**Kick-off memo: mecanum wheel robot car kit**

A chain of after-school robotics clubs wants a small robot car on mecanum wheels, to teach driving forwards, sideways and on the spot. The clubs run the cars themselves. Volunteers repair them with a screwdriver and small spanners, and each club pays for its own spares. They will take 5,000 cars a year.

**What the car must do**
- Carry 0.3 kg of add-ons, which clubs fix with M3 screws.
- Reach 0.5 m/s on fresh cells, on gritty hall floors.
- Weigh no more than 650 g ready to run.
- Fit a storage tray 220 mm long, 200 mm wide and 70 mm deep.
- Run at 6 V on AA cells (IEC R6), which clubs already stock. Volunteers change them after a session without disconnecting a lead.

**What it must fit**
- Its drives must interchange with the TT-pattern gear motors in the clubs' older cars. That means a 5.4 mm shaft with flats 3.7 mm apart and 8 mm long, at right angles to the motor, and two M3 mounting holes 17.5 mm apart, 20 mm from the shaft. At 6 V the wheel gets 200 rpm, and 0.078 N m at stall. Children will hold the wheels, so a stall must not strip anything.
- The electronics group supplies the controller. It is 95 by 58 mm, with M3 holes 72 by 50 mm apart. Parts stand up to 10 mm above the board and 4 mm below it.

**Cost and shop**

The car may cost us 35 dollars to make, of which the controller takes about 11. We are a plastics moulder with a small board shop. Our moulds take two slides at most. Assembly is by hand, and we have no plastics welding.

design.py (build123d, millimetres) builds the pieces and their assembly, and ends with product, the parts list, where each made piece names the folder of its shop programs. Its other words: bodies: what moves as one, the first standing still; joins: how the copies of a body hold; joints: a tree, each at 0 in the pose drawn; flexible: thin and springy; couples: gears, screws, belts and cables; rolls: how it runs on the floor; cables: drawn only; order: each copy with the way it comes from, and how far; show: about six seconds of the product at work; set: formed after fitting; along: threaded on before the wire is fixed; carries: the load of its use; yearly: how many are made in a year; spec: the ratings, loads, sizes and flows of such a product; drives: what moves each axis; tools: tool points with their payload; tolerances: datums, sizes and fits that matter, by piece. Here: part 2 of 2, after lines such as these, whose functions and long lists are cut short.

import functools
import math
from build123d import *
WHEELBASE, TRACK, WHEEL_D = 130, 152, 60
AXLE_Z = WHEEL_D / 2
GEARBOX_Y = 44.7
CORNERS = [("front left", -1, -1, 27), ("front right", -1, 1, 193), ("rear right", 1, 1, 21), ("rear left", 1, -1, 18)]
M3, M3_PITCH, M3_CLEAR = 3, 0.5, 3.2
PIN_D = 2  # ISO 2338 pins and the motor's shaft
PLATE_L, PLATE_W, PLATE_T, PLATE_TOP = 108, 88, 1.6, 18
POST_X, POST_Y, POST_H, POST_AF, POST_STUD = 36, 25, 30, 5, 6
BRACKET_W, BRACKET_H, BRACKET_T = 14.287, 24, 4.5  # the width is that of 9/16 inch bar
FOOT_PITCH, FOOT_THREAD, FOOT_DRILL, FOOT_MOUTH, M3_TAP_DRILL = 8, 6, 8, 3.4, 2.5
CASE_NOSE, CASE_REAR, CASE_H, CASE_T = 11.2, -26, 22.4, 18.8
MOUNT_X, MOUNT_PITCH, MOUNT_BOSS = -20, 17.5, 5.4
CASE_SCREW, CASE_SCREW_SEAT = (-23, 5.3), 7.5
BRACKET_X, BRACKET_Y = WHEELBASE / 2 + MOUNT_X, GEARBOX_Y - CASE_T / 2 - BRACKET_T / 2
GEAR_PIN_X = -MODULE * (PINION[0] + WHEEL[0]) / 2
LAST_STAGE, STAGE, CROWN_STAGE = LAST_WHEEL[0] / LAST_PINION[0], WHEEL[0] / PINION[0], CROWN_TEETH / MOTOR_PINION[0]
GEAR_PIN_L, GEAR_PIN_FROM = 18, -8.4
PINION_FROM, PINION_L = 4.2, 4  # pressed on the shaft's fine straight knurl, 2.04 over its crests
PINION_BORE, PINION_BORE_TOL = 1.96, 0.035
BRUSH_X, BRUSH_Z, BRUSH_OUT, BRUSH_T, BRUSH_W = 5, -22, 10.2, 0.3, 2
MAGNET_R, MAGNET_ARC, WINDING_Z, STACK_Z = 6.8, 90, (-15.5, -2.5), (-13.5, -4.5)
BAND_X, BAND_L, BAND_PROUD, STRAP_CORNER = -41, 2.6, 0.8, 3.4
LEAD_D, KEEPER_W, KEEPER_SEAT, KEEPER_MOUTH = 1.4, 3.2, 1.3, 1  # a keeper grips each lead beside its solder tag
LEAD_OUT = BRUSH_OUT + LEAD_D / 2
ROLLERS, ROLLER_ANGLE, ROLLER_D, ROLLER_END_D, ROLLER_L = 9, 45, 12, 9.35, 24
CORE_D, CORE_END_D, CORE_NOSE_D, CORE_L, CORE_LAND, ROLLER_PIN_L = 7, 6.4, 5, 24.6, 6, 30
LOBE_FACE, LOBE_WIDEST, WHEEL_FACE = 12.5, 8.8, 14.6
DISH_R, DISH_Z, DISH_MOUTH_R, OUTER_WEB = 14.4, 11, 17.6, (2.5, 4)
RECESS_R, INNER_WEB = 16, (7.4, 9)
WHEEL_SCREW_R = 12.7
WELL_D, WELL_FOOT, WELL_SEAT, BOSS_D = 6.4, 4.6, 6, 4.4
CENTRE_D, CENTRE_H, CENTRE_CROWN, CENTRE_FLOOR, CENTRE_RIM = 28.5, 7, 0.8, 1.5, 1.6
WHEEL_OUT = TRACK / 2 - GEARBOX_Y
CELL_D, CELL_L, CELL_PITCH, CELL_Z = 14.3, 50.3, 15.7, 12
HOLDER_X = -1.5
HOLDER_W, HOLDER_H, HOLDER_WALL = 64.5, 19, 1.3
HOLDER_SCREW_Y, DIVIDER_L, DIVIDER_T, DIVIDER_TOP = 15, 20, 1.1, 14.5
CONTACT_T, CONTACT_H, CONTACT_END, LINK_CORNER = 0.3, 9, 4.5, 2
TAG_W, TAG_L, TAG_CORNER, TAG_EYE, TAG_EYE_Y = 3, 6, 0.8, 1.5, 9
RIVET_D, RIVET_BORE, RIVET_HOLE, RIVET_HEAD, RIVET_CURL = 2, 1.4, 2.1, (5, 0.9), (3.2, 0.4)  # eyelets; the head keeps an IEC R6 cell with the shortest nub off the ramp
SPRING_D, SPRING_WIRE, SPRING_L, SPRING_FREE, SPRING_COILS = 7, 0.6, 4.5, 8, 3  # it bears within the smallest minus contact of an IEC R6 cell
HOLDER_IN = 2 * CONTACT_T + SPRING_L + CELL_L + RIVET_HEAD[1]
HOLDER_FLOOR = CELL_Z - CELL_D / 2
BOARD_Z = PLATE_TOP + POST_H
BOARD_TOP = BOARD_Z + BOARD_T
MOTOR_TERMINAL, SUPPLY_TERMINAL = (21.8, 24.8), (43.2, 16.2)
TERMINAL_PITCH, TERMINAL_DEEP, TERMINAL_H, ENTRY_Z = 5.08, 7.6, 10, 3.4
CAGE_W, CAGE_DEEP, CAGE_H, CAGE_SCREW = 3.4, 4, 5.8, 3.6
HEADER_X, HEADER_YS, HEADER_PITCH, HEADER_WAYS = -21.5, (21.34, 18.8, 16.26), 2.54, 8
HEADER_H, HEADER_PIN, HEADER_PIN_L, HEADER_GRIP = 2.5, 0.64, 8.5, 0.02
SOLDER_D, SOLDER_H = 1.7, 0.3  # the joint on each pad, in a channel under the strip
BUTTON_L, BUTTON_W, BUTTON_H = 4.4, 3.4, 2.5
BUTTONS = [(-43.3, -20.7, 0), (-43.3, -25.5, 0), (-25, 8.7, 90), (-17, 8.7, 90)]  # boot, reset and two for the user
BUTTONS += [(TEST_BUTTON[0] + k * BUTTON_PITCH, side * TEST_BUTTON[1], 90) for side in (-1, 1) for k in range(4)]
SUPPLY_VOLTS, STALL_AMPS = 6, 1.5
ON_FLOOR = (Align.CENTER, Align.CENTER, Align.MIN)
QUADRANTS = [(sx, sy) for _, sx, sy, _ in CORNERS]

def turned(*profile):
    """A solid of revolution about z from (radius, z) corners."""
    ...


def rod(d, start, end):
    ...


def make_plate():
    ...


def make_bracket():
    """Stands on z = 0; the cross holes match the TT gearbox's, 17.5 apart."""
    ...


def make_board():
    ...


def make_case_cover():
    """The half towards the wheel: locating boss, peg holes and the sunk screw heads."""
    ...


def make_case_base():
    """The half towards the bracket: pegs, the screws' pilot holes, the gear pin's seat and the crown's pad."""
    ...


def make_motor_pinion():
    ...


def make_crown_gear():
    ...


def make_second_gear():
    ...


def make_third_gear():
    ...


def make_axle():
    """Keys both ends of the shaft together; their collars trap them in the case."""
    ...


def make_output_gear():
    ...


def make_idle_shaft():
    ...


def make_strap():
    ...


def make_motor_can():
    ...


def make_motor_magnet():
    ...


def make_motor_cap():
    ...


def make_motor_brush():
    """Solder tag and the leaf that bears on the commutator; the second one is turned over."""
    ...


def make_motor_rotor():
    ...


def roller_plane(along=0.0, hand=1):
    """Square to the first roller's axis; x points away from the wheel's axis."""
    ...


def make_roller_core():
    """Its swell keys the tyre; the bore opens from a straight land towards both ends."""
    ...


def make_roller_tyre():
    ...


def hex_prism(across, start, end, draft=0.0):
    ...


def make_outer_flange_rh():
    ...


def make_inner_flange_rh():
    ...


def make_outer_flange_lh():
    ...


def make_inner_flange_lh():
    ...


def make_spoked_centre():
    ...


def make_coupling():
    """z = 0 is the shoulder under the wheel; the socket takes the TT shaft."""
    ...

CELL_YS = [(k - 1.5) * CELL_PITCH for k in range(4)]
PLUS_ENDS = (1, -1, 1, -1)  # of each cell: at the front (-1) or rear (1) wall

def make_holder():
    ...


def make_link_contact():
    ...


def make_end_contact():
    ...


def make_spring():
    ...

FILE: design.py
# ---------------------------------------------------------------- the controller's terminals, headers and buttons, bought

def make_terminal(ways):
    """Screw terminal, 5.08 pitch; the wires come in from -y."""
    deep = TERMINAL_DEEP / 2
    with BuildPart() as terminal:
        with BuildSketch(Plane.YZ):
            Polygon((-deep, 0), (deep, 0), (deep, 6), (deep - 1.3, TERMINAL_H), (1.3 - deep, TERMINAL_H), (0.7 - deep, 6.8), (-deep, 6.4), align=None)
        extrude(amount=ways * TERMINAL_PITCH / 2, both=True)
        with GridLocations(TERMINAL_PITCH, 0, ways, 1):
            Box(CAGE_W, CAGE_DEEP, CAGE_H, align=ON_FLOOR, mode=Mode.SUBTRACT)
            add(rod(CAGE_SCREW + 0.3, CAGE_H, TERMINAL_H), mode=Mode.SUBTRACT)
            with Locations((0, -deep, ENTRY_Z)):
                Box(CAGE_W - 0.2, TERMINAL_DEEP, 3.8, mode=Mode.SUBTRACT)
            with Locations((0, deep, ENTRY_Z + 0.8)):
                Box(1.2, TERMINAL_DEEP, 2.4, mode=Mode.SUBTRACT)
    return terminal.part


def make_terminal_cage():
    top = TERMINAL_H - 0.6
    with BuildPart() as cage:  # its leg ends at the board's face
        Box(CAGE_W, CAGE_DEEP, CAGE_H, align=ON_FLOOR)
        add(turned((0, CAGE_H), (CAGE_SCREW / 2, CAGE_H), (CAGE_SCREW / 2, top - 0.3), (CAGE_SCREW / 2 - 0.3, top), (0, top)))
        with Locations((0, -0.4, ENTRY_Z)):
            Box(CAGE_W - 1, CAGE_DEEP, 2.4, mode=Mode.SUBTRACT)
        with Locations((0, 0, top)):
            Box(CAGE_SCREW + 1, 0.6, 1.6, rotation=(0, 0, 35), mode=Mode.SUBTRACT)
    return cage.part


def make_header_strip():
    with BuildPart() as strip:
        with BuildSketch():
            with GridLocations(HEADER_PITCH, 0, HEADER_WAYS, 1):
                RegularPolygon(HEADER_PITCH / 2 - 0.02, 8, major_radius=False, rotation=22.5)
            Rectangle((HEADER_WAYS - 1) * HEADER_PITCH, HEADER_PITCH / 2)
            with GridLocations(HEADER_PITCH, 0, HEADER_WAYS, 1):
                Rectangle(HEADER_PIN - HEADER_GRIP, HEADER_PIN - HEADER_GRIP, mode=Mode.SUBTRACT)
        extrude(amount=HEADER_H)
        Box(HEADER_WAYS * HEADER_PITCH, SOLDER_D + 0.1, SOLDER_H + 0.1, align=ON_FLOOR, mode=Mode.SUBTRACT)
    return strip.part


def make_header_pin():
    with BuildPart() as pin:  # its tail through the board is left off
        Box(HEADER_PIN, HEADER_PIN, HEADER_PIN_L, align=ON_FLOOR)
        chamfer(pin.edges().group_by(Axis.Z)[-1], 0.15)
        Cone(SOLDER_D / 2, HEADER_PIN, SOLDER_H, align=ON_FLOOR)
    return pin.part


def make_button():
    with BuildPart() as button:  # body and plunger drawn as one
        with BuildSketch():
            RectangleRounded(BUTTON_L, BUTTON_W, 0.4)
        extrude(amount=BUTTON_H - 0.7)
        with BuildSketch(Plane.XY.offset(BUTTON_H - 0.7)):
            SlotOverall(BUTTON_L - 1.4, BUTTON_W - 1.2)
        extrude(amount=0.7, taper=10)
    return button.part


# ---------------------------------------------------------------- standard parts

def cross_recess(span, top):
    with BuildPart(mode=Mode.PRIVATE) as recess:
        with BuildSketch(Plane.XY.offset(top - span / 2)):
            for turn in (0, 90):
                Rectangle(span, span / 4.5, rotation=turn)
        extrude(amount=span)
        add(turned((0, top - span / 2), (span / 6, top - span / 2), (span / 2, top + 0.1), (0, top + 0.1)), mode=Mode.INTERSECT)
    return recess.part


def make_pan_screw(d, length, head_d, head_h, point):
    """ISO 7045 machine screw or, with a long point, a tapping screw."""
    tip = d / 10 if point > d / 2 else d / 2 - point
    with BuildPart() as screw:
        add(rod(head_d, 0, head_h))
        fillet(screw.edges().group_by(Axis.Z)[-1], head_h * 0.55)
        add(turned((0, 0), (d / 2, 0), (d / 2, point - length), (tip, -length), (0, -length)))
        add(cross_recess(head_d * 0.55, head_h), mode=Mode.SUBTRACT)
    return screw.part


def make_sunk_screw(length):
    """ISO 7046 M3, cross-recessed."""
    with BuildPart() as screw:
        add(turned((0, 0), (2.75, 0), (2.75, -0.4), (M3 / 2, -1.65), (M3 / 2, 0.3 - length), (1.2, -length), (0, -length)))
        add(cross_recess(3, 0), mode=Mode.SUBTRACT)
    return screw.part


def make_nut():
    """ISO 4032 M3."""
    with BuildPart() as nut:
        add(hex_prism(5.5, 0, 2.4))
        add(turned((M3 / 2, 0), (2.7, 0), (3.3, 0.35), (3.3, 2.05), (2.7, 2.4), (M3 / 2, 2.4)), mode=Mode.INTERSECT)
    return nut.part


def make_lock_nut():
    """ISO 10511 M3."""
    with BuildPart() as nut:
        add(make_nut())
        add(turned((M3 / 2, 2.4), (2.6, 2.4), (2.6, 3.4), (2.2, 4), (M3 / 2, 4)))
    return nut.part


def make_pin(length):
    """ISO 2338."""
    r = PIN_D / 2
    return turned((0, 0), (r - 0.2, 0), (r, 0.2), (r, length - 0.2), (r - 0.2, length), (0, length))


def make_standoff():
    with BuildPart() as standoff:
        add(hex_prism(POST_AF, 0, POST_H))
        add(rod(M3, -POST_STUD, 0))
        add(rod(M3, POST_H - POST_STUD - 1, POST_H), mode=Mode.SUBTRACT)
    return standoff.part


def make_rivet():
    """Eyelet as set: its raised head is the cell's contact, its tail is curled over outside the wall."""
    grip, (head, h), (curl, t) = HOLDER_WALL + CONTACT_T, RIVET_HEAD, RIVET_CURL
    with BuildPart() as rivet:
        add(turned((0, 0), (head / 2, 0), (head / 2, 0.1), (head / 2 - 1, h), (0, h)))
        add(rod(RIVET_D, -grip, 0))
        add(rod(curl, -grip - t, -grip))
        fillet(rivet.edges().group_by(Axis.Z)[0], t - 0.1)
        add(rod(RIVET_BORE, -grip - t, h), mode=Mode.SUBTRACT)
    return rivet.part


def make_cell():
    """IEC R6, minus at z = 0."""
    r, shoulder = CELL_D / 2, CELL_L - 1.2
    return turned((0, 0), (r - 0.4, 0), (r, 0.5), (r, shoulder - 0.5), (r - 0.4, shoulder), (2.55, shoulder), (2.55, CELL_L), (0, CELL_L))


# ---------------------------------------------------------------- places

FLIP = Rot(180, 0, 0)
GEARBOXES = [Location(Plane((sx * WHEELBASE / 2, sy * GEARBOX_Y, AXLE_Z), x_dir=(sx, 0, 0), z_dir=(0, sy, 0))) for sx, sy in QUADRANTS]
TURNS = [sy * (lean - 90 * sx) for _, sx, sy, lean in CORNERS]  # of each output shaft in its gearbox
HANDS = [sx * sy for sx, sy in QUADRANTS]  # the top rollers form an X
SHAFTS = [box * Rot(0, 0, turn) for box, turn in zip(GEARBOXES, TURNS)]
THIRDS = [box * Pos(GEAR_PIN_X, 0) * Rot(0, 0, -LAST_STAGE * turn) for box, turn in zip(GEARBOXES, TURNS)]
SECONDS = [box * Rot(0, 0, LAST_STAGE * STAGE * turn) for box, turn in zip(GEARBOXES, TURNS)]
CROWNS = [box * Pos(GEAR_PIN_X, 0) * Rot(0, 0, -LAST_STAGE * STAGE**2 * turn) for box, turn in zip(GEARBOXES, TURNS)]
MOTORS = [box * Location(Plane.YZ.offset(CASE_REAR)) for box in GEARBOXES]
ROTORS = [motor * Rot(0, 0, LAST_STAGE * STAGE**2 * CROWN_STAGE * turn) for motor, turn in zip(MOTORS, TURNS)]
WHEELS = [shaft * Pos(0, 0, WHEEL_OUT) for shaft in SHAFTS]
ROLLER_PLACES = [wheel * Rot(0, 0, k * 360 / ROLLERS) * Location(roller_plane(hand=hand)) for wheel, hand in zip(WHEELS, HANDS) for k in range(ROLLERS)]
MOUNTS = [box * Pos(MOUNT_X, side * MOUNT_PITCH / 2) for box in GEARBOXES for side in (-1, 1)]
POSTS = [Pos(sx * POST_X, sy * POST_Y) for sx, sy in QUADRANTS]
UNDER_PLATE = Pos(0, 0, PLATE_TOP - PLATE_T) * FLIP
HOLDER = Pos(HOLDER_X, 0, PLATE_TOP)
HOLDER_SCREWS = [Pos(HOLDER_X, side * HOLDER_SCREW_Y) for side in (-1, 1)]


def end_wall(end, y):
    """On the inside of the holder's front (-1) or rear (1) wall at the cells' height; z points into the holder, y up."""
    return HOLDER * Location(Plane((end * HOLDER_IN / 2, y, CELL_Z), x_dir=(0, -end, 0), z_dir=(-end, 0, 0)))


MINUS_ENDS = [end_wall(-end, y) for end, y in zip(PLUS_ENDS, CELL_YS)]
RIVETS = [end_wall(end, y) * Pos(0, 0, CONTACT_T) for end in (-1, 1) for y in CELL_YS]
MOTOR_TERMINALS = [Pos(MOTOR_TERMINAL[0], side * MOTOR_TERMINAL[1], BOARD_TOP) * Rot(0, 0, 90 + 90 * side) for side in (-1, 1)]
SUPPLY_PLACE = Pos(*SUPPLY_TERMINAL, BOARD_TOP) * Rot(0, 0, 90)
CAGES = [place * way for place, ways in (*((t, 4) for t in MOTOR_TERMINALS), (SUPPLY_PLACE, 2)) for way in GridLocations(TERMINAL_PITCH, 0, ways, 1)]
LEFT_HEADERS, RIGHT_HEADERS = ([Pos(HEADER_X, side * y, BOARD_TOP) for y in HEADER_YS] for side in (-1, 1))

if __name__ == "__main__":
    bracket, standoff, nut, lock_nut = make_bracket(), make_standoff(), make_nut(), make_lock_nut()
    case_base, case_cover, strap = make_case_base(), make_case_cover(), make_strap()
    pinion, crown, second, third = make_motor_pinion(), make_crown_gear(), make_second_gear(), make_third_gear()
    output, idle_shaft = make_output_gear(), make_idle_shaft()
    axle, gear_pin, roller_pin = make_axle(), make_pin(GEAR_PIN_L), make_pin(ROLLER_PIN_L)
    can, magnet, cap, brush, rotor = make_motor_can(), make_motor_magnet(), make_motor_cap(), make_motor_brush(), make_motor_rotor()
    outer_rh, inner_rh, outer_lh, inner_lh = make_outer_flange_rh(), make_inner_flange_rh(), make_outer_flange_lh(), make_inner_flange_lh()
    core, tyre, centre, coupling = make_roller_core(), make_roller_tyre(), make_spoked_centre(), make_coupling()
    link_contact, end_contact, spring, rivet, cell = make_link_contact(), make_end_contact(), make_spring(), make_rivet(), make_cell()
    motor_terminal, cage, strip, header_pin, button = make_terminal(4), make_terminal_cage(), make_header_strip(), make_header_pin(), make_button()
    short_screw, motor_bolt, holder_screw = make_pan_screw(M3, 6, 5.6, 2.4, 0.36), make_pan_screw(M3, 30, 5.6, 2.4, 0.36), make_sunk_screw(12)
    case_screw, wheel_screw, centre_screw = (make_pan_screw(2, length, 3.8, 1.66, 1.6) for length in (14, 8, 25))
    assembly = Compound(children=[
        Pos(0, 0, PLATE_TOP - PLATE_T) * make_plate(),  # Plate-1
        *[Pos(sx * BRACKET_X, sy * BRACKET_Y, PLATE_TOP) * bracket for sx, sy in QUADRANTS],  # Motor bracket
        *[Pos(sx * BRACKET_X + side * FOOT_PITCH / 2, sy * BRACKET_Y) * UNDER_PLATE * short_screw for sx, sy in QUADRANTS for side in (-1, 1)],  # Bracket screw
        *[place * Pos(0, 0, CASE_T / 2) * motor_bolt for place in MOUNTS],  # Motor bolt
        *[place * Pos(0, 0, -CASE_T / 2 - BRACKET_T) * FLIP * lock_nut for place in MOUNTS],  # Motor nut
        *[box * case_base for box in GEARBOXES],  # Case base
        *[box * case_cover for box in GEARBOXES],  # Case cover
        *[box * Pos(CASE_SCREW[0], side * CASE_SCREW[1], CASE_SCREW_SEAT) * case_screw for box in GEARBOXES for side in (-1, 1)],  # Case screw
        *[box * Pos(GEAR_PIN_X, 0, GEAR_PIN_FROM) * gear_pin for box in GEARBOXES],  # Gear pin
        *[place * crown for place in CROWNS],  # Crown gear
        *[place * second for place in SECONDS],  # Second gear
        *[place * third for place in THIRDS],  # Third gear
        *[place * output for place in SHAFTS],  # Output gear
        *[place * idle_shaft for place in SHAFTS],  # Idle shaft
        *[place * axle for place in SHAFTS],  # Axle
        *[place * can for place in MOTORS],  # Motor can
        *[place * Rot(0, 0, turn) * magnet for place in MOTORS for turn in (-MAGNET_ARC / 2, 180 - MAGNET_ARC / 2)],  # Motor magnet
        *[place * cap for place in MOTORS],  # Motor end cap
        *[place * Pos(0, 0, BRUSH_Z) * Rot(0, turn, 0) * brush for place in MOTORS for turn in (0, 180)],  # Motor brush
        *[place * rotor for place in ROTORS],  # Motor rotor
        *[place * Pos(0, 0, PINION_FROM) * pinion for place in ROTORS],  # Motor pinion
        *[box * strap for box in GEARBOXES],  # Motor strap
        *[place * Pos(0, 0, -INNER_WEB[1]) * coupling for place in WHEELS],  # Coupling
        *[place * outer_rh for place in WHEELS[::2]],  # Outer flange RH
        *[place * outer_lh for place in WHEELS[1::2]],  # Outer flange LH
        *[place * FLIP * inner_rh for place in WHEELS[::2]],  # Inner flange RH
        *[place * FLIP * inner_lh for place in WHEELS[1::2]],  # Inner flange LH
        *[place * Pos(0, side * WHEEL_SCREW_R, -WELL_SEAT) * FLIP * wheel_screw for place in WHEELS for side in (-1, 1)],  # Wheel screw
        *[place * Pos(0, 0, -ROLLER_PIN_L / 2) * roller_pin for place in ROLLER_PLACES],  # Roller pin
        *[place * core for place in ROLLER_PLACES],  # Roller core
        *[place * tyre for place in ROLLER_PLACES],  # Roller tyre
        *[place * Pos(0, 0, OUTER_WEB[1]) * centre for place in WHEELS],  # Spoked centre
        *[place * Pos(0, 0, OUTER_WEB[1] + CENTRE_FLOOR) * centre_screw for place in WHEELS],  # Centre screw
        HOLDER * make_holder(),  # Battery holder-1
        *[place * Pos(0, 0, PLATE_TOP + HOLDER_FLOOR) * holder_screw for place in HOLDER_SCREWS],  # Holder screw
        *[place * UNDER_PLATE * lock_nut for place in HOLDER_SCREWS],  # Holder nut
        *[end_wall(end, y) * link_contact for end, y in ((-1, -CELL_PITCH), (-1, CELL_PITCH), (1, 0))],  # Link contact
        *[end_wall(1, y) * end_contact for y in CELL_YS[::3]],  # End contact
        *[place * rivet for place in RIVETS],  # Contact rivet
        *[place * Pos(0, 0, CONTACT_T) * spring for place in MINUS_ENDS],  # Cell spring
        *[place * Pos(0, 0, CONTACT_T + SPRING_L) * cell for place in MINUS_ENDS],  # Cell
        *[place * Pos(0, 0, PLATE_TOP) * Rot(0, 0, 30) * standoff for place in POSTS],  # Standoff
        *[place * UNDER_PLATE * nut for place in POSTS],  # Standoff nut
        Pos(0, 0, BOARD_Z) * make_board(),  # Controller-1
        *[place * motor_terminal for place in MOTOR_TERMINALS],  # Motor terminal
        *[place * cage for place in CAGES[:8]],  # Motor terminal cage
        SUPPLY_PLACE * make_terminal(2),  # Supply terminal-1
        *[place * cage for place in CAGES[8:]],  # Supply terminal cage
        LEFT_HEADERS[0] * strip,  # Signal header-1
        RIGHT_HEADERS[0] * strip,  # Servo header-1
        *[rows[1] * strip for rows in (LEFT_HEADERS, RIGHT_HEADERS)],  # Supply header
        *[rows[2] * strip for rows in (LEFT_HEADERS, RIGHT_HEADERS)],  # Ground header
        *[row * way * header_pin for row in LEFT_HEADERS + RIGHT_HEADERS for way in GridLocations(HEADER_PITCH, 0, HEADER_WAYS, 1)],  # Header pin
        *[Pos(x, y, BOARD_TOP) * Rot(0, 0, angle) * button for x, y, angle in BUTTONS],  # Push button
        *[place * Pos(0, 0, BOARD_TOP) * short_screw for place in POSTS],  # Board screw
    ])


def copies(piece, corner, each=1):
    """The names of one corner's copies of a piece."""
    return [f"{piece}-{corner * each + k + 1}" for k in range(each)]


def all_copies(piece, count):
    return copies(piece, 0, count)


def put(names, way=None, travel=20):
    return {"put": names, "from": list(way), "travel": travel} if way else {"put": names}


UP, DOWN, ACROSS = (0, 0, 1), (0, 0, -1), (0, 1, 0)
STALL_TORQUE, RUNNING_TORQUE, WHEEL_RPM = 0.078, 0.025, 200  # N m and speed at the wheel, at 6 V
PAYLOAD_KG = 0.3
bodies, joints, couples, drives, joins, order = {"chassis": []}, [], [], [], [], []
for n, (name, sx, sy, _) in enumerate(CORNERS):
    one = lambda piece: f"{piece}-{n + 1}"
    out, back, nose, tail = (0, sy, 0), (0, -sy, 0), (sx, 0, 0), (-sx, 0, 0)
    outer, inner = (f"{side} flange {'RH' if HANDS[n] > 0 else 'LH'}-{n // 2 + 1}" for side in ("Outer", "Inner"))
    pins, cores, tyres = (copies(piece, n, ROLLERS) for piece in ("Roller pin", "Roller core", "Roller tyre"))
    places = ROLLER_PLACES[n * ROLLERS:(n + 1) * ROLLERS]

    bodies[f"{name} wheel"] = [*map(one, ("Output gear", "Axle", "Idle shaft", "Coupling", "Spoked centre", "Centre screw")), outer, inner, *copies("Wheel screw", n, 2), *pins]
    bodies |= {f"{name} {gear.lower()}": [one(gear)] for gear in ("Third gear", "Second gear", "Crown gear")}
    bodies[f"{name} rotor"] = [one("Motor rotor"), one("Motor pinion")]
    for part, place, axis in (("wheel", SHAFTS, ACROSS), ("third gear", THIRDS, ACROSS), ("second gear", SECONDS, ACROSS), ("crown gear", CROWNS, ACROSS), ("rotor", ROTORS, nose)):
        joints.append({"name": f"{name} {part}", "type": "hinge", "on": "chassis", "moves": f"{name} {part}", "at": place[n].position, "axis": axis})
    for k, place in enumerate(places):
        roller = f"{name} roller {k + 1}"
        bodies[roller] = [cores[k], tyres[k]]
        joints.append({"name": roller, "type": "hinge", "on": f"{name} wheel", "moves": roller, "at": place.position, "axis": Plane(place).z_dir})
        joins.append([tyres[k], cores[k], "overmould"])
        # The tyre is moulded round its core, not slid on
        order.append({"group": roller, "steps": [put([cores[k]]), put([tyres[k]], Plane(place).z_dir, CORE_L + 1), put([pins[k]], Plane(place).z_dir, ROLLER_PIN_L)]})
    couples += [
        {"follows": f"{name} third gear", "drive": f"{name} wheel", "ratio": -LAST_STAGE, "between": [one("Third gear"), one("Output gear")]},
        {"follows": f"{name} second gear", "drive": f"{name} third gear", "ratio": -STAGE, "between": [one("Second gear"), one("Third gear")]},
        {"follows": f"{name} crown gear", "drive": f"{name} second gear", "ratio": -STAGE, "between": [one("Crown gear"), one("Second gear")]},
        {"follows": f"{name} rotor", "drive": f"{name} crown gear", "ratio": -sy * CROWN_STAGE, "between": [one("Motor pinion"), one("Crown gear")]}]
    drives.append({"joint": f"{name} wheel", "by": [one("Motor can"), one("Motor rotor")], "rated": RUNNING_TORQUE, "peak": STALL_TORQUE, "speed": WHEEL_RPM * 6})
    joins += [[one("Axle"), one("Idle shaft"), "press"], [one("Axle"), one("Output gear"), "press"], [one("Gear pin"), one("Case base"), "press"],
              [one("Coupling"), one("Output gear"), "press"], [one("Coupling"), inner, "press"],
              [one("Motor pinion"), one("Motor rotor"), "press"], [one("Motor strap"), one("Case base"), "snap"], [one("Motor strap"), one("Case cover"), "snap"]]
    order += [  # gears and shaft bores are greased before the cover goes on
        {"group": f"{name} motor", "steps": [
            put([one("Motor can"), one("Motor end cap"), one("Motor rotor"), *copies("Motor magnet", n, 2), *copies("Motor brush", n, 2)]),
            put([one("Motor pinion")], nose, 8)]},
        {"group": f"{name} axle", "steps": [put([one("Idle shaft")]), put([one("Axle")], out, 12)]},
        {"group": f"{name} drive", "steps": [
            put([one("Case base")]), put([one("Gear pin")], out, 12), put([f"@{name} axle"], out, 22),
            *[put([one(piece)], out, 18) for piece in ("Crown gear", "Second gear", "Third gear", "Output gear")],
            put([one("Case cover")], out), put(copies("Case screw", n, 2), out, 15),
            put([f"@{name} motor"], tail, 22), put([one("Motor strap")], tail, 30),
            put([one("Motor bracket")], back, 10), put(copies("Motor bolt", n, 2), out, 32), put(copies("Motor nut", n, 2), back, 10)]},
        {"group": f"{name} wheel", "steps": [
            put([inner]), *[put([f"@{name} roller {k + 1}"], Plane(place).z_dir, 35) for k, place in enumerate(places)],
            put([outer], out), put(copies("Wheel screw", n, 2), back)]}]

FRONT, REAR = (-1, 0, 0), (1, 0, 0)
SPRING_SEATS = ["Link contact-1", "Link contact-3", "Link contact-2", "End contact-2"]
HEADERS = ["Signal header-1", "Supply header-1", "Ground header-1", "Servo header-1", "Supply header-2", "Ground header-2"]
CONNECTORS = [[f"Motor terminal-{k + 1}", *copies("Motor terminal cage", k, 4)] for k in range(2)] + [["Supply terminal-1", *all_copies("Supply terminal cage", 2)]]
CONNECTORS += [[header, *copies("Header pin", k, HEADER_WAYS)] for k, header in enumerate(HEADERS)]
PUSH_BUTTONS = all_copies("Push button", len(BUTTONS))
joins += [[spring, seat, "solder"] for spring, seat in zip(all_copies("Cell spring", 4), SPRING_SEATS)]  # soft solder, before the contacts go into the holder
joins += [[cell, "Battery holder-1", "snap"] for cell in all_copies("Cell", 4)]
joins += [[leg, body, "press"] for body, *legs in CONNECTORS[-len(HEADERS):] for leg in legs]  # as the headers are sold
joins += [[leg, "Controller-1", "solder"] for leg in [leg for _, *legs in CONNECTORS for leg in legs] + PUSH_BUTTONS]
order += [
    *[{"group": f"minus contact {k + 1}", "steps": [put([seat]), put([f"Cell spring-{k + 1}"], (REAR, FRONT)[k % 2], 3)]} for k, seat in enumerate(SPRING_SEATS)],
    {"group": "holder", "steps": [
        put(["Battery holder-1"]), *[put([f"@minus contact {k + 1}"], UP) for k in range(4)], put(["End contact-1"], UP),
        put(copies("Contact rivet", 0, 4), REAR, 9), put(copies("Contact rivet", 1, 4), FRONT, 9)]},
    {"group": "controller", "steps": [put(["Controller-1"]), put(PUSH_BUTTONS, UP, 5), *[put(connector, UP, 12) for connector in CONNECTORS]]},
    put(["Plate-1"]), put(["@holder"], UP), put(all_copies("Holder screw", 2), UP), put(all_copies("Holder nut", 2), DOWN, 8),
    put(all_copies("Standoff", 4), UP), put(all_copies("Standoff nut", 4), DOWN, 8),
    *[put([f"@{name} drive"], (0, sy, 0), 30) for name, _, sy, _ in CORNERS], put(all_copies("Bracket screw", 8), DOWN, 10),
    put(all_copies("Cell", 4), UP, 25), put(["@controller"], UP), put(all_copies("Board screw", 4), UP)]
for n, (name, _, sy, _) in enumerate(CORNERS):
    order += [put([piece], (0, sy, 0), 30) for piece in (f"Coupling-{n + 1}", f"@{name} wheel", f"Spoked centre-{n + 1}", f"Centre screw-{n + 1}")]


def lead(colour, start, leaves, way, ends, arrives):
    """One wire on the chassis; on its way it heads from each point's neighbour to the next, and through its ends it runs straight."""
    points = [Vector(p) for p in (start, *way, *ends)]
    headings = [Vector(leaves), *[points[k + 2] - points[k] for k in range(len(way))], *[Vector(arrives)] * len(ends)]
    return {"d": LEAD_D, "finish": colour, "through": [["chassis", list(p), list(h.normalized())] for p, h in zip(points, headings)]}


def wire_entry(cage):
    return (CAGES[cage] * Pos(0, -CAGE_DEEP / 2, ENTRY_Z)).position


RED, BLACK = "#e0261c rubber", "black rubber"

# For each way of the motor terminals: its motor's end of the car, the upper (1) or lower (-1) tag, and the wire's way there.
# The loops let the unscrewed board tip back far enough to change the cells.
MOTOR_LEADS = [
    (-1, -1, [(16.5, -32.5, 51.5), (21.5, -33.5, 47), (26, -27.5, 43), (22, -19, 41.5), (5, -16, 42), (-20, -18, 43), (-29, -25, 44), (-34, -31.5, 40),
              (-32.5, -33.5, 31.5), (-29, -33.5, 26.5)]),
    (-1, 1, [(21.5, -32.5, 51.5), (26, -34.5, 47), (32, -32, 43.5), (39.5, -28, 43.5), (45, -21, 41.5), (46, -13, 38.5), (41, -7, 37.5), (30, -5, 40),
             (5, -8, 40), (-20, -14, 40.5), (-30, -22, 41.5), (-32.5, -28.5, 40), (-30, -33, 37.5)]),
    (1, 1, [(26.5, -33.5, 51.5), (31.5, -36, 47), (37.5, -33, 44.5), (42.5, -24.5, 40.5), (41, -18, 39), (35.5, -16, 37), (31, -20, 35),
            (31.5, -28.5, 35), (29, -32.5, 35)]),
    (1, -1, [(32.5, -33, 52.5), (38, -34, 49.5), (42, -29.5, 45), (45.5, -22.5, 44), (46, -13.5, 43.5), (39.5, -9.5, 43), (32, -13.5, 42),
             (29.5, -19, 34.5), (32, -26.5, 28.5), (30, -32, 26)]),
    (1, -1, [(29.5, 32.5, 50), (28, 33, 43.5), (24, 28, 40), (15.5, 21, 41.5), (13.5, 13, 40), (20, 7, 40), (29, 9, 38), (31, 16, 31.5), (31.5, 25, 27),
             (30, 31.5, 25.5)]),
    (1, 1, [(22.5, 32.5, 50), (19, 32.5, 45), (16.5, 27, 42.5), (17.5, 16, 45), (25, 10.5, 43.5), (32, 14.5, 43.5), (31.5, 25, 42.5), (31, 30.5, 38.5),
            (28.5, 33, 36)]),
    (-1, 1, [(17, 33, 51.5), (11.5, 34, 47.5), (5, 27, 43), (-6, 16, 41), (-21, 14, 41.5), (-30, 22.5, 42), (-32, 28.5, 41), (-30, 33, 37.5)]),
    (-1, -1, [(11.5, 32.5, 51), (6, 33, 47.5), (-1, 28, 44), (-11, 20, 43.5), (-23, 19, 43.5), (-30.5, 25.5, 44), (-33.5, 32, 40), (-32.5, 33.5, 31.5),
              (-29.5, 33.5, 26.5)])]
SUPPLY_LEADS = [
    [(49.5, 10.5, 52.5), (50.5, 6.5, 49.5), (47.5, 3.5, 44.5), (42, 0, 38.5), (42, -6.5, 35.5), (49, -16, 32), (47, -19.5, 24),
     (39.5, -17.5, 21.5), (34, -16, 27.5), (32.5, -21, 36)],
    [(50, 18, 50.5), (51, 18, 44.5), (46.5, 18.5, 40), (37, 18, 40), (30.5, 21.5, 39)]]
cables = []
for k, (sx, tag, way) in enumerate(MOTOR_LEADS):
    sy = -1 if k < 4 else 1
    keeper_and_tag = [(sx * (WHEELBASE / 2 + x), sy * (GEARBOX_Y - LEAD_OUT), AXLE_Z + tag * BRUSH_X) for x in (BAND_X, CASE_REAR + BRUSH_Z)]
    cables.append(lead(RED if tag == sx * sy else BLACK, wire_entry(k), (0, sy, 0), way, keeper_and_tag, (-sx, 0, 0)))  # red on the same tag of every motor
for k, (colour, y, way) in enumerate(zip((RED, BLACK), CELL_YS[::3], SUPPLY_LEADS), len(MOTOR_LEADS)):
    cables.append(lead(colour, wire_entry(k), (1, -0.25, 0), way, [(end_wall(1, y) * Pos(0, TAG_EYE_Y)).position], FRONT))

YELLOW, GOLD = "#f7e614 plastic", "#fbc410 plastic"
MOTOR, HEADER = "size 130 DC motor 3-6 V, 1.5 A stall, knurled shaft", "pin header 1 x 8, 2.54"
product = {
    "name": "Mecanum wheel robot car",
    "yearly": 5000,
    "pieces": {
        "Plate": {"folder": "plate", "material": "FR4", "finish": "black mask"},
        "Motor bracket": {"folder": "motor_bracket", "material": "aluminium 6061-T6", "finish": "aluminium"},
        "Case base": {"folder": "case_base", "material": "ABS", "finish": YELLOW},
        "Case cover": {"folder": "case_cover", "material": "ABS", "finish": YELLOW},
        "Motor pinion": {"folder": "motor_pinion", "material": "acetal (POM)", "finish": "white plastic"},
        "Crown gear": {"folder": "crown_gear", "material": "PA6", "finish": "white plastic"},
        "Second gear": {"folder": "second_gear", "material": "acetal (POM)", "finish": "white plastic"},
        "Third gear": {"folder": "third_gear", "material": "PA6", "finish": "white plastic"},
        "Output gear": {"folder": "output_gear", "material": "acetal (POM)", "finish": "white plastic"},
        "Idle shaft": {"folder": "idle_shaft", "material": "acetal (POM)", "finish": "white plastic"},
        "Axle": {"folder": "axle", "material": "bolt steel 23MnB4", "finish": "blackened steel"},
        "Motor strap": {"folder": "motor_strap", "material": "TPU", "finish": "#c9d0d2 plastic", "flexible": True},
        "Coupling": {"folder": "coupling", "material": "PA6", "finish": "#a9a59c plastic"},
        "Outer flange RH": {"folder": "outer_flange_rh", "material": "ABS", "finish": GOLD},
        "Outer flange LH": {"folder": "outer_flange_lh", "material": "ABS", "finish": GOLD},
        "Inner flange RH": {"folder": "inner_flange_rh", "material": "ABS", "finish": GOLD},
        "Inner flange LH": {"folder": "inner_flange_lh", "material": "ABS", "finish": GOLD},
        "Roller core": {"folder": "roller_core", "material": "PP", "finish": "black plastic"},
        "Roller tyre": {"folder": "roller_tyre", "material": "TPE", "finish": "#2e3438 rubber"},
        "Spoked centre": {"folder": "spoked_centre", "material": "ABS", "finish": "black plastic"},
        "Battery holder": {"folder": "battery_holder", "material": "PP", "finish": "black plastic"},
        "Link contact": {"folder": "link_contact", "material": "steel DC01", "finish": "nickel"},
        "End contact": {"folder": "end_contact", "material": "steel DC01", "finish": "nickel"},
        "Cell spring": {"folder": "cell_spring", "material": "spring steel", "finish": "nickel"},
        "Controller": {"folder": "controller", "material": "FR4", "finish": "purple mask"},
        "Motor can": {"bought": MOTOR, "material": "steel", "finish": "zinc steel", "grams": 5.5},
        "Motor magnet": {"bought": MOTOR, "material": "ferrite", "finish": "dark grey paint", "grams": 2},
        "Motor end cap": {"bought": MOTOR, "material": "PA6", "finish": "black plastic", "grams": 1},
        "Motor brush": {"bought": MOTOR, "material": "phosphor bronze", "finish": "brass", "grams": 0.06},
        "Motor rotor": {"bought": MOTOR, "material": "steel", "finish": "copper", "grams": 6.5},
        "Motor terminal": {"bought": "screw terminal 4-way 5.08, 10 A", "material": "PA6", "finish": "black plastic", "grams": 1},
        "Motor terminal cage": {"bought": "screw terminal 4-way 5.08, 10 A", "material": "brass", "finish": "nickel", "grams": 0.7},
        "Supply terminal": {"bought": "screw terminal 2-way 5.08, 10 A", "material": "PA6", "finish": "#3fbf8c plastic", "grams": 0.5},
        "Supply terminal cage": {"bought": "screw terminal 2-way 5.08, 10 A", "material": "brass", "finish": "nickel", "grams": 0.7},
        "Signal header": {"bought": HEADER, "material": "PA6", "finish": "#1a78d2 plastic", "grams": 0.13},
        "Servo header": {"bought": HEADER, "material": "PA6", "finish": "#f2d268 plastic", "grams": 0.13},
        "Supply header": {"bought": HEADER, "material": "PA6", "finish": "#dc4a3c plastic", "grams": 0.13},
        "Ground header": {"bought": HEADER, "material": "PA6", "finish": "black plastic", "grams": 0.13},
        "Header pin": {"bought": HEADER, "material": "brass", "finish": "nickel", "grams": 0.03},
        "Push button": {"bought": "tactile switch 4.2 x 3.2, 50 mA", "material": "PA6", "finish": "#e9e7de plastic", "grams": 0.05},
        "Cell": {"bought": "CELL AA", "finish": "#1559c4 paint", "grams": 23},  # alkaline: zinc-carbon cells sag too far to give four motors their rated torque
        "Standoff": {"bought": "hexagon standoff M3 x 30, male-female", "material": "brass", "finish": "brass", "grams": 5.3, "threads": [
            {"male": True, "d": M3, "pitch": M3_PITCH, "from": [0, 0, 0], "to": [0, 0, -POST_STUD]},
            {"male": False, "d": M3, "pitch": M3_PITCH, "from": [0, 0, POST_H], "to": [0, 0, POST_H - POST_STUD]}]},
        "Gear pin": {"bought": f"ISO2338 2x{GEAR_PIN_L}"},
        "Roller pin": {"bought": f"ISO2338 2x{ROLLER_PIN_L}"},
        "Contact rivet": {"bought": "eyelet 2 x 3, raised head 5, nickel-plated", "material": "brass", "finish": "nickel", "grams": 0.13, "set": True},
        "Motor bolt": {"bought": "ISO7045 M3x30"},
        "Bracket screw": {"bought": "ISO7045 M3x6"},
        "Board screw": {"bought": "ISO7045 M3x6"},
        "Holder screw": {"bought": "countersunk screw M3 x 12, cross recess", "material": "steel", "finish": "zinc steel", "grams": 0.6, "threads": [
            {"male": True, "d": M3, "pitch": M3_PITCH, "from": [0, 0, -1.65], "to": [0, 0, -12]}]},  # ISO 7046
        "Motor nut": {"bought": "ISO10511 M3"},  # this and the next clamp plastics, which settle, so they lock themselves
        "Holder nut": {"bought": "ISO10511 M3"},
        "Standoff nut": {"bought": "ISO4032 M3"},  # with thread-locker, as are the bracket screws
        "Case screw": {"bought": "TAPPING 2x14"},
        "Wheel screw": {"bought": "TAPPING 2x8"},
        "Centre screw": {"bought": "TAPPING 2x25"},
    },
    "tolerances": {"Motor pinion": {"features": [{"at": [0, 0, PINION_L / 2], "size": [-PINION_BORE_TOL, PINION_BORE_TOL]}]}},
    "bodies": bodies,
    "joins": joins,
    "joints": joints,
    "couples": couples,
    "drives": drives,
    "rolls": {"along": FRONT, "wheels": [[f"{name} wheel", *copies("Roller tyre", n, ROLLERS)] for n, (name, *_) in enumerate(CORNERS)]},
    # Rails: four alkaline AA cells, 6 V behind about 0.9 ohm, reach the green terminal by the red and black supply leads, then a resettable fuse
    #   (holds 2.5 A, trips at 5 A; a short draws 6 A) and a reverse-cell guard. Copper and leads bear the 6 A of four stalled motors.
    #   VM, 6 V behind the main transistor: the bridges, and the servo pins through a fuse of their own (holds 1.1 A, trips at 2.2 A).
    #   Four motors that start together draw 2.8 A and pull VM down to 3.1 V; that gives each wheel 0.03 N m, at which the unladen car's rollers slip.
    #   7.2 V for the gate drivers from a step-up converter, on the cells (down to 2 V) or on USB, and from it by step-down converters
    #   5 V 0.5 A (USB host, RGB lamps) and 3.3 V 0.5 A (microcontroller, free sensor sockets).
    # Motors: each has a MOSFET bridge with a gate driver (3 A against 1.5 A at stall), a resettable fuse (holds 0.75 A, trips at 1.5 A) and a red
    #   and a black lead, 22 AWG thin-wall: front left and rear left on the left terminal, rear right and front right on the right one.
    #   A bridge brakes by shorting its motor.
    # Stop: the slide switch turns the main transistor off, and with it all drives, with or without USB. There are no encoders, brakes or sensors.
    "cables": cables,
    "order": order,
    "tools": [{"on": "Plate-1", "at": [0, 0, PLATE_TOP], "payload_kg": PAYLOAD_KG}],
    "carries": [{"on": ["Plate-1"], "newtons": 10 * PAYLOAD_KG}],
    "spec": {"grams": 510,
             "volts": SUPPLY_VOLTS, "size": [WHEELBASE + WHEEL_D, TRACK + 2 * WHEEL_FACE, WHEEL_D],
             "loads": [{"joint": f"{name} wheel", "newton_metres": STALL_TORQUE} for name, *_ in CORNERS]},
    "show": [{"light": True, "seconds": 0.5}, {"move": {"roll": 200}, "seconds": 1.8}, {"move": {"roll": -120}, "seconds": 2.4}, {"move": {"roll": 0}, "seconds": 1.3}],
}
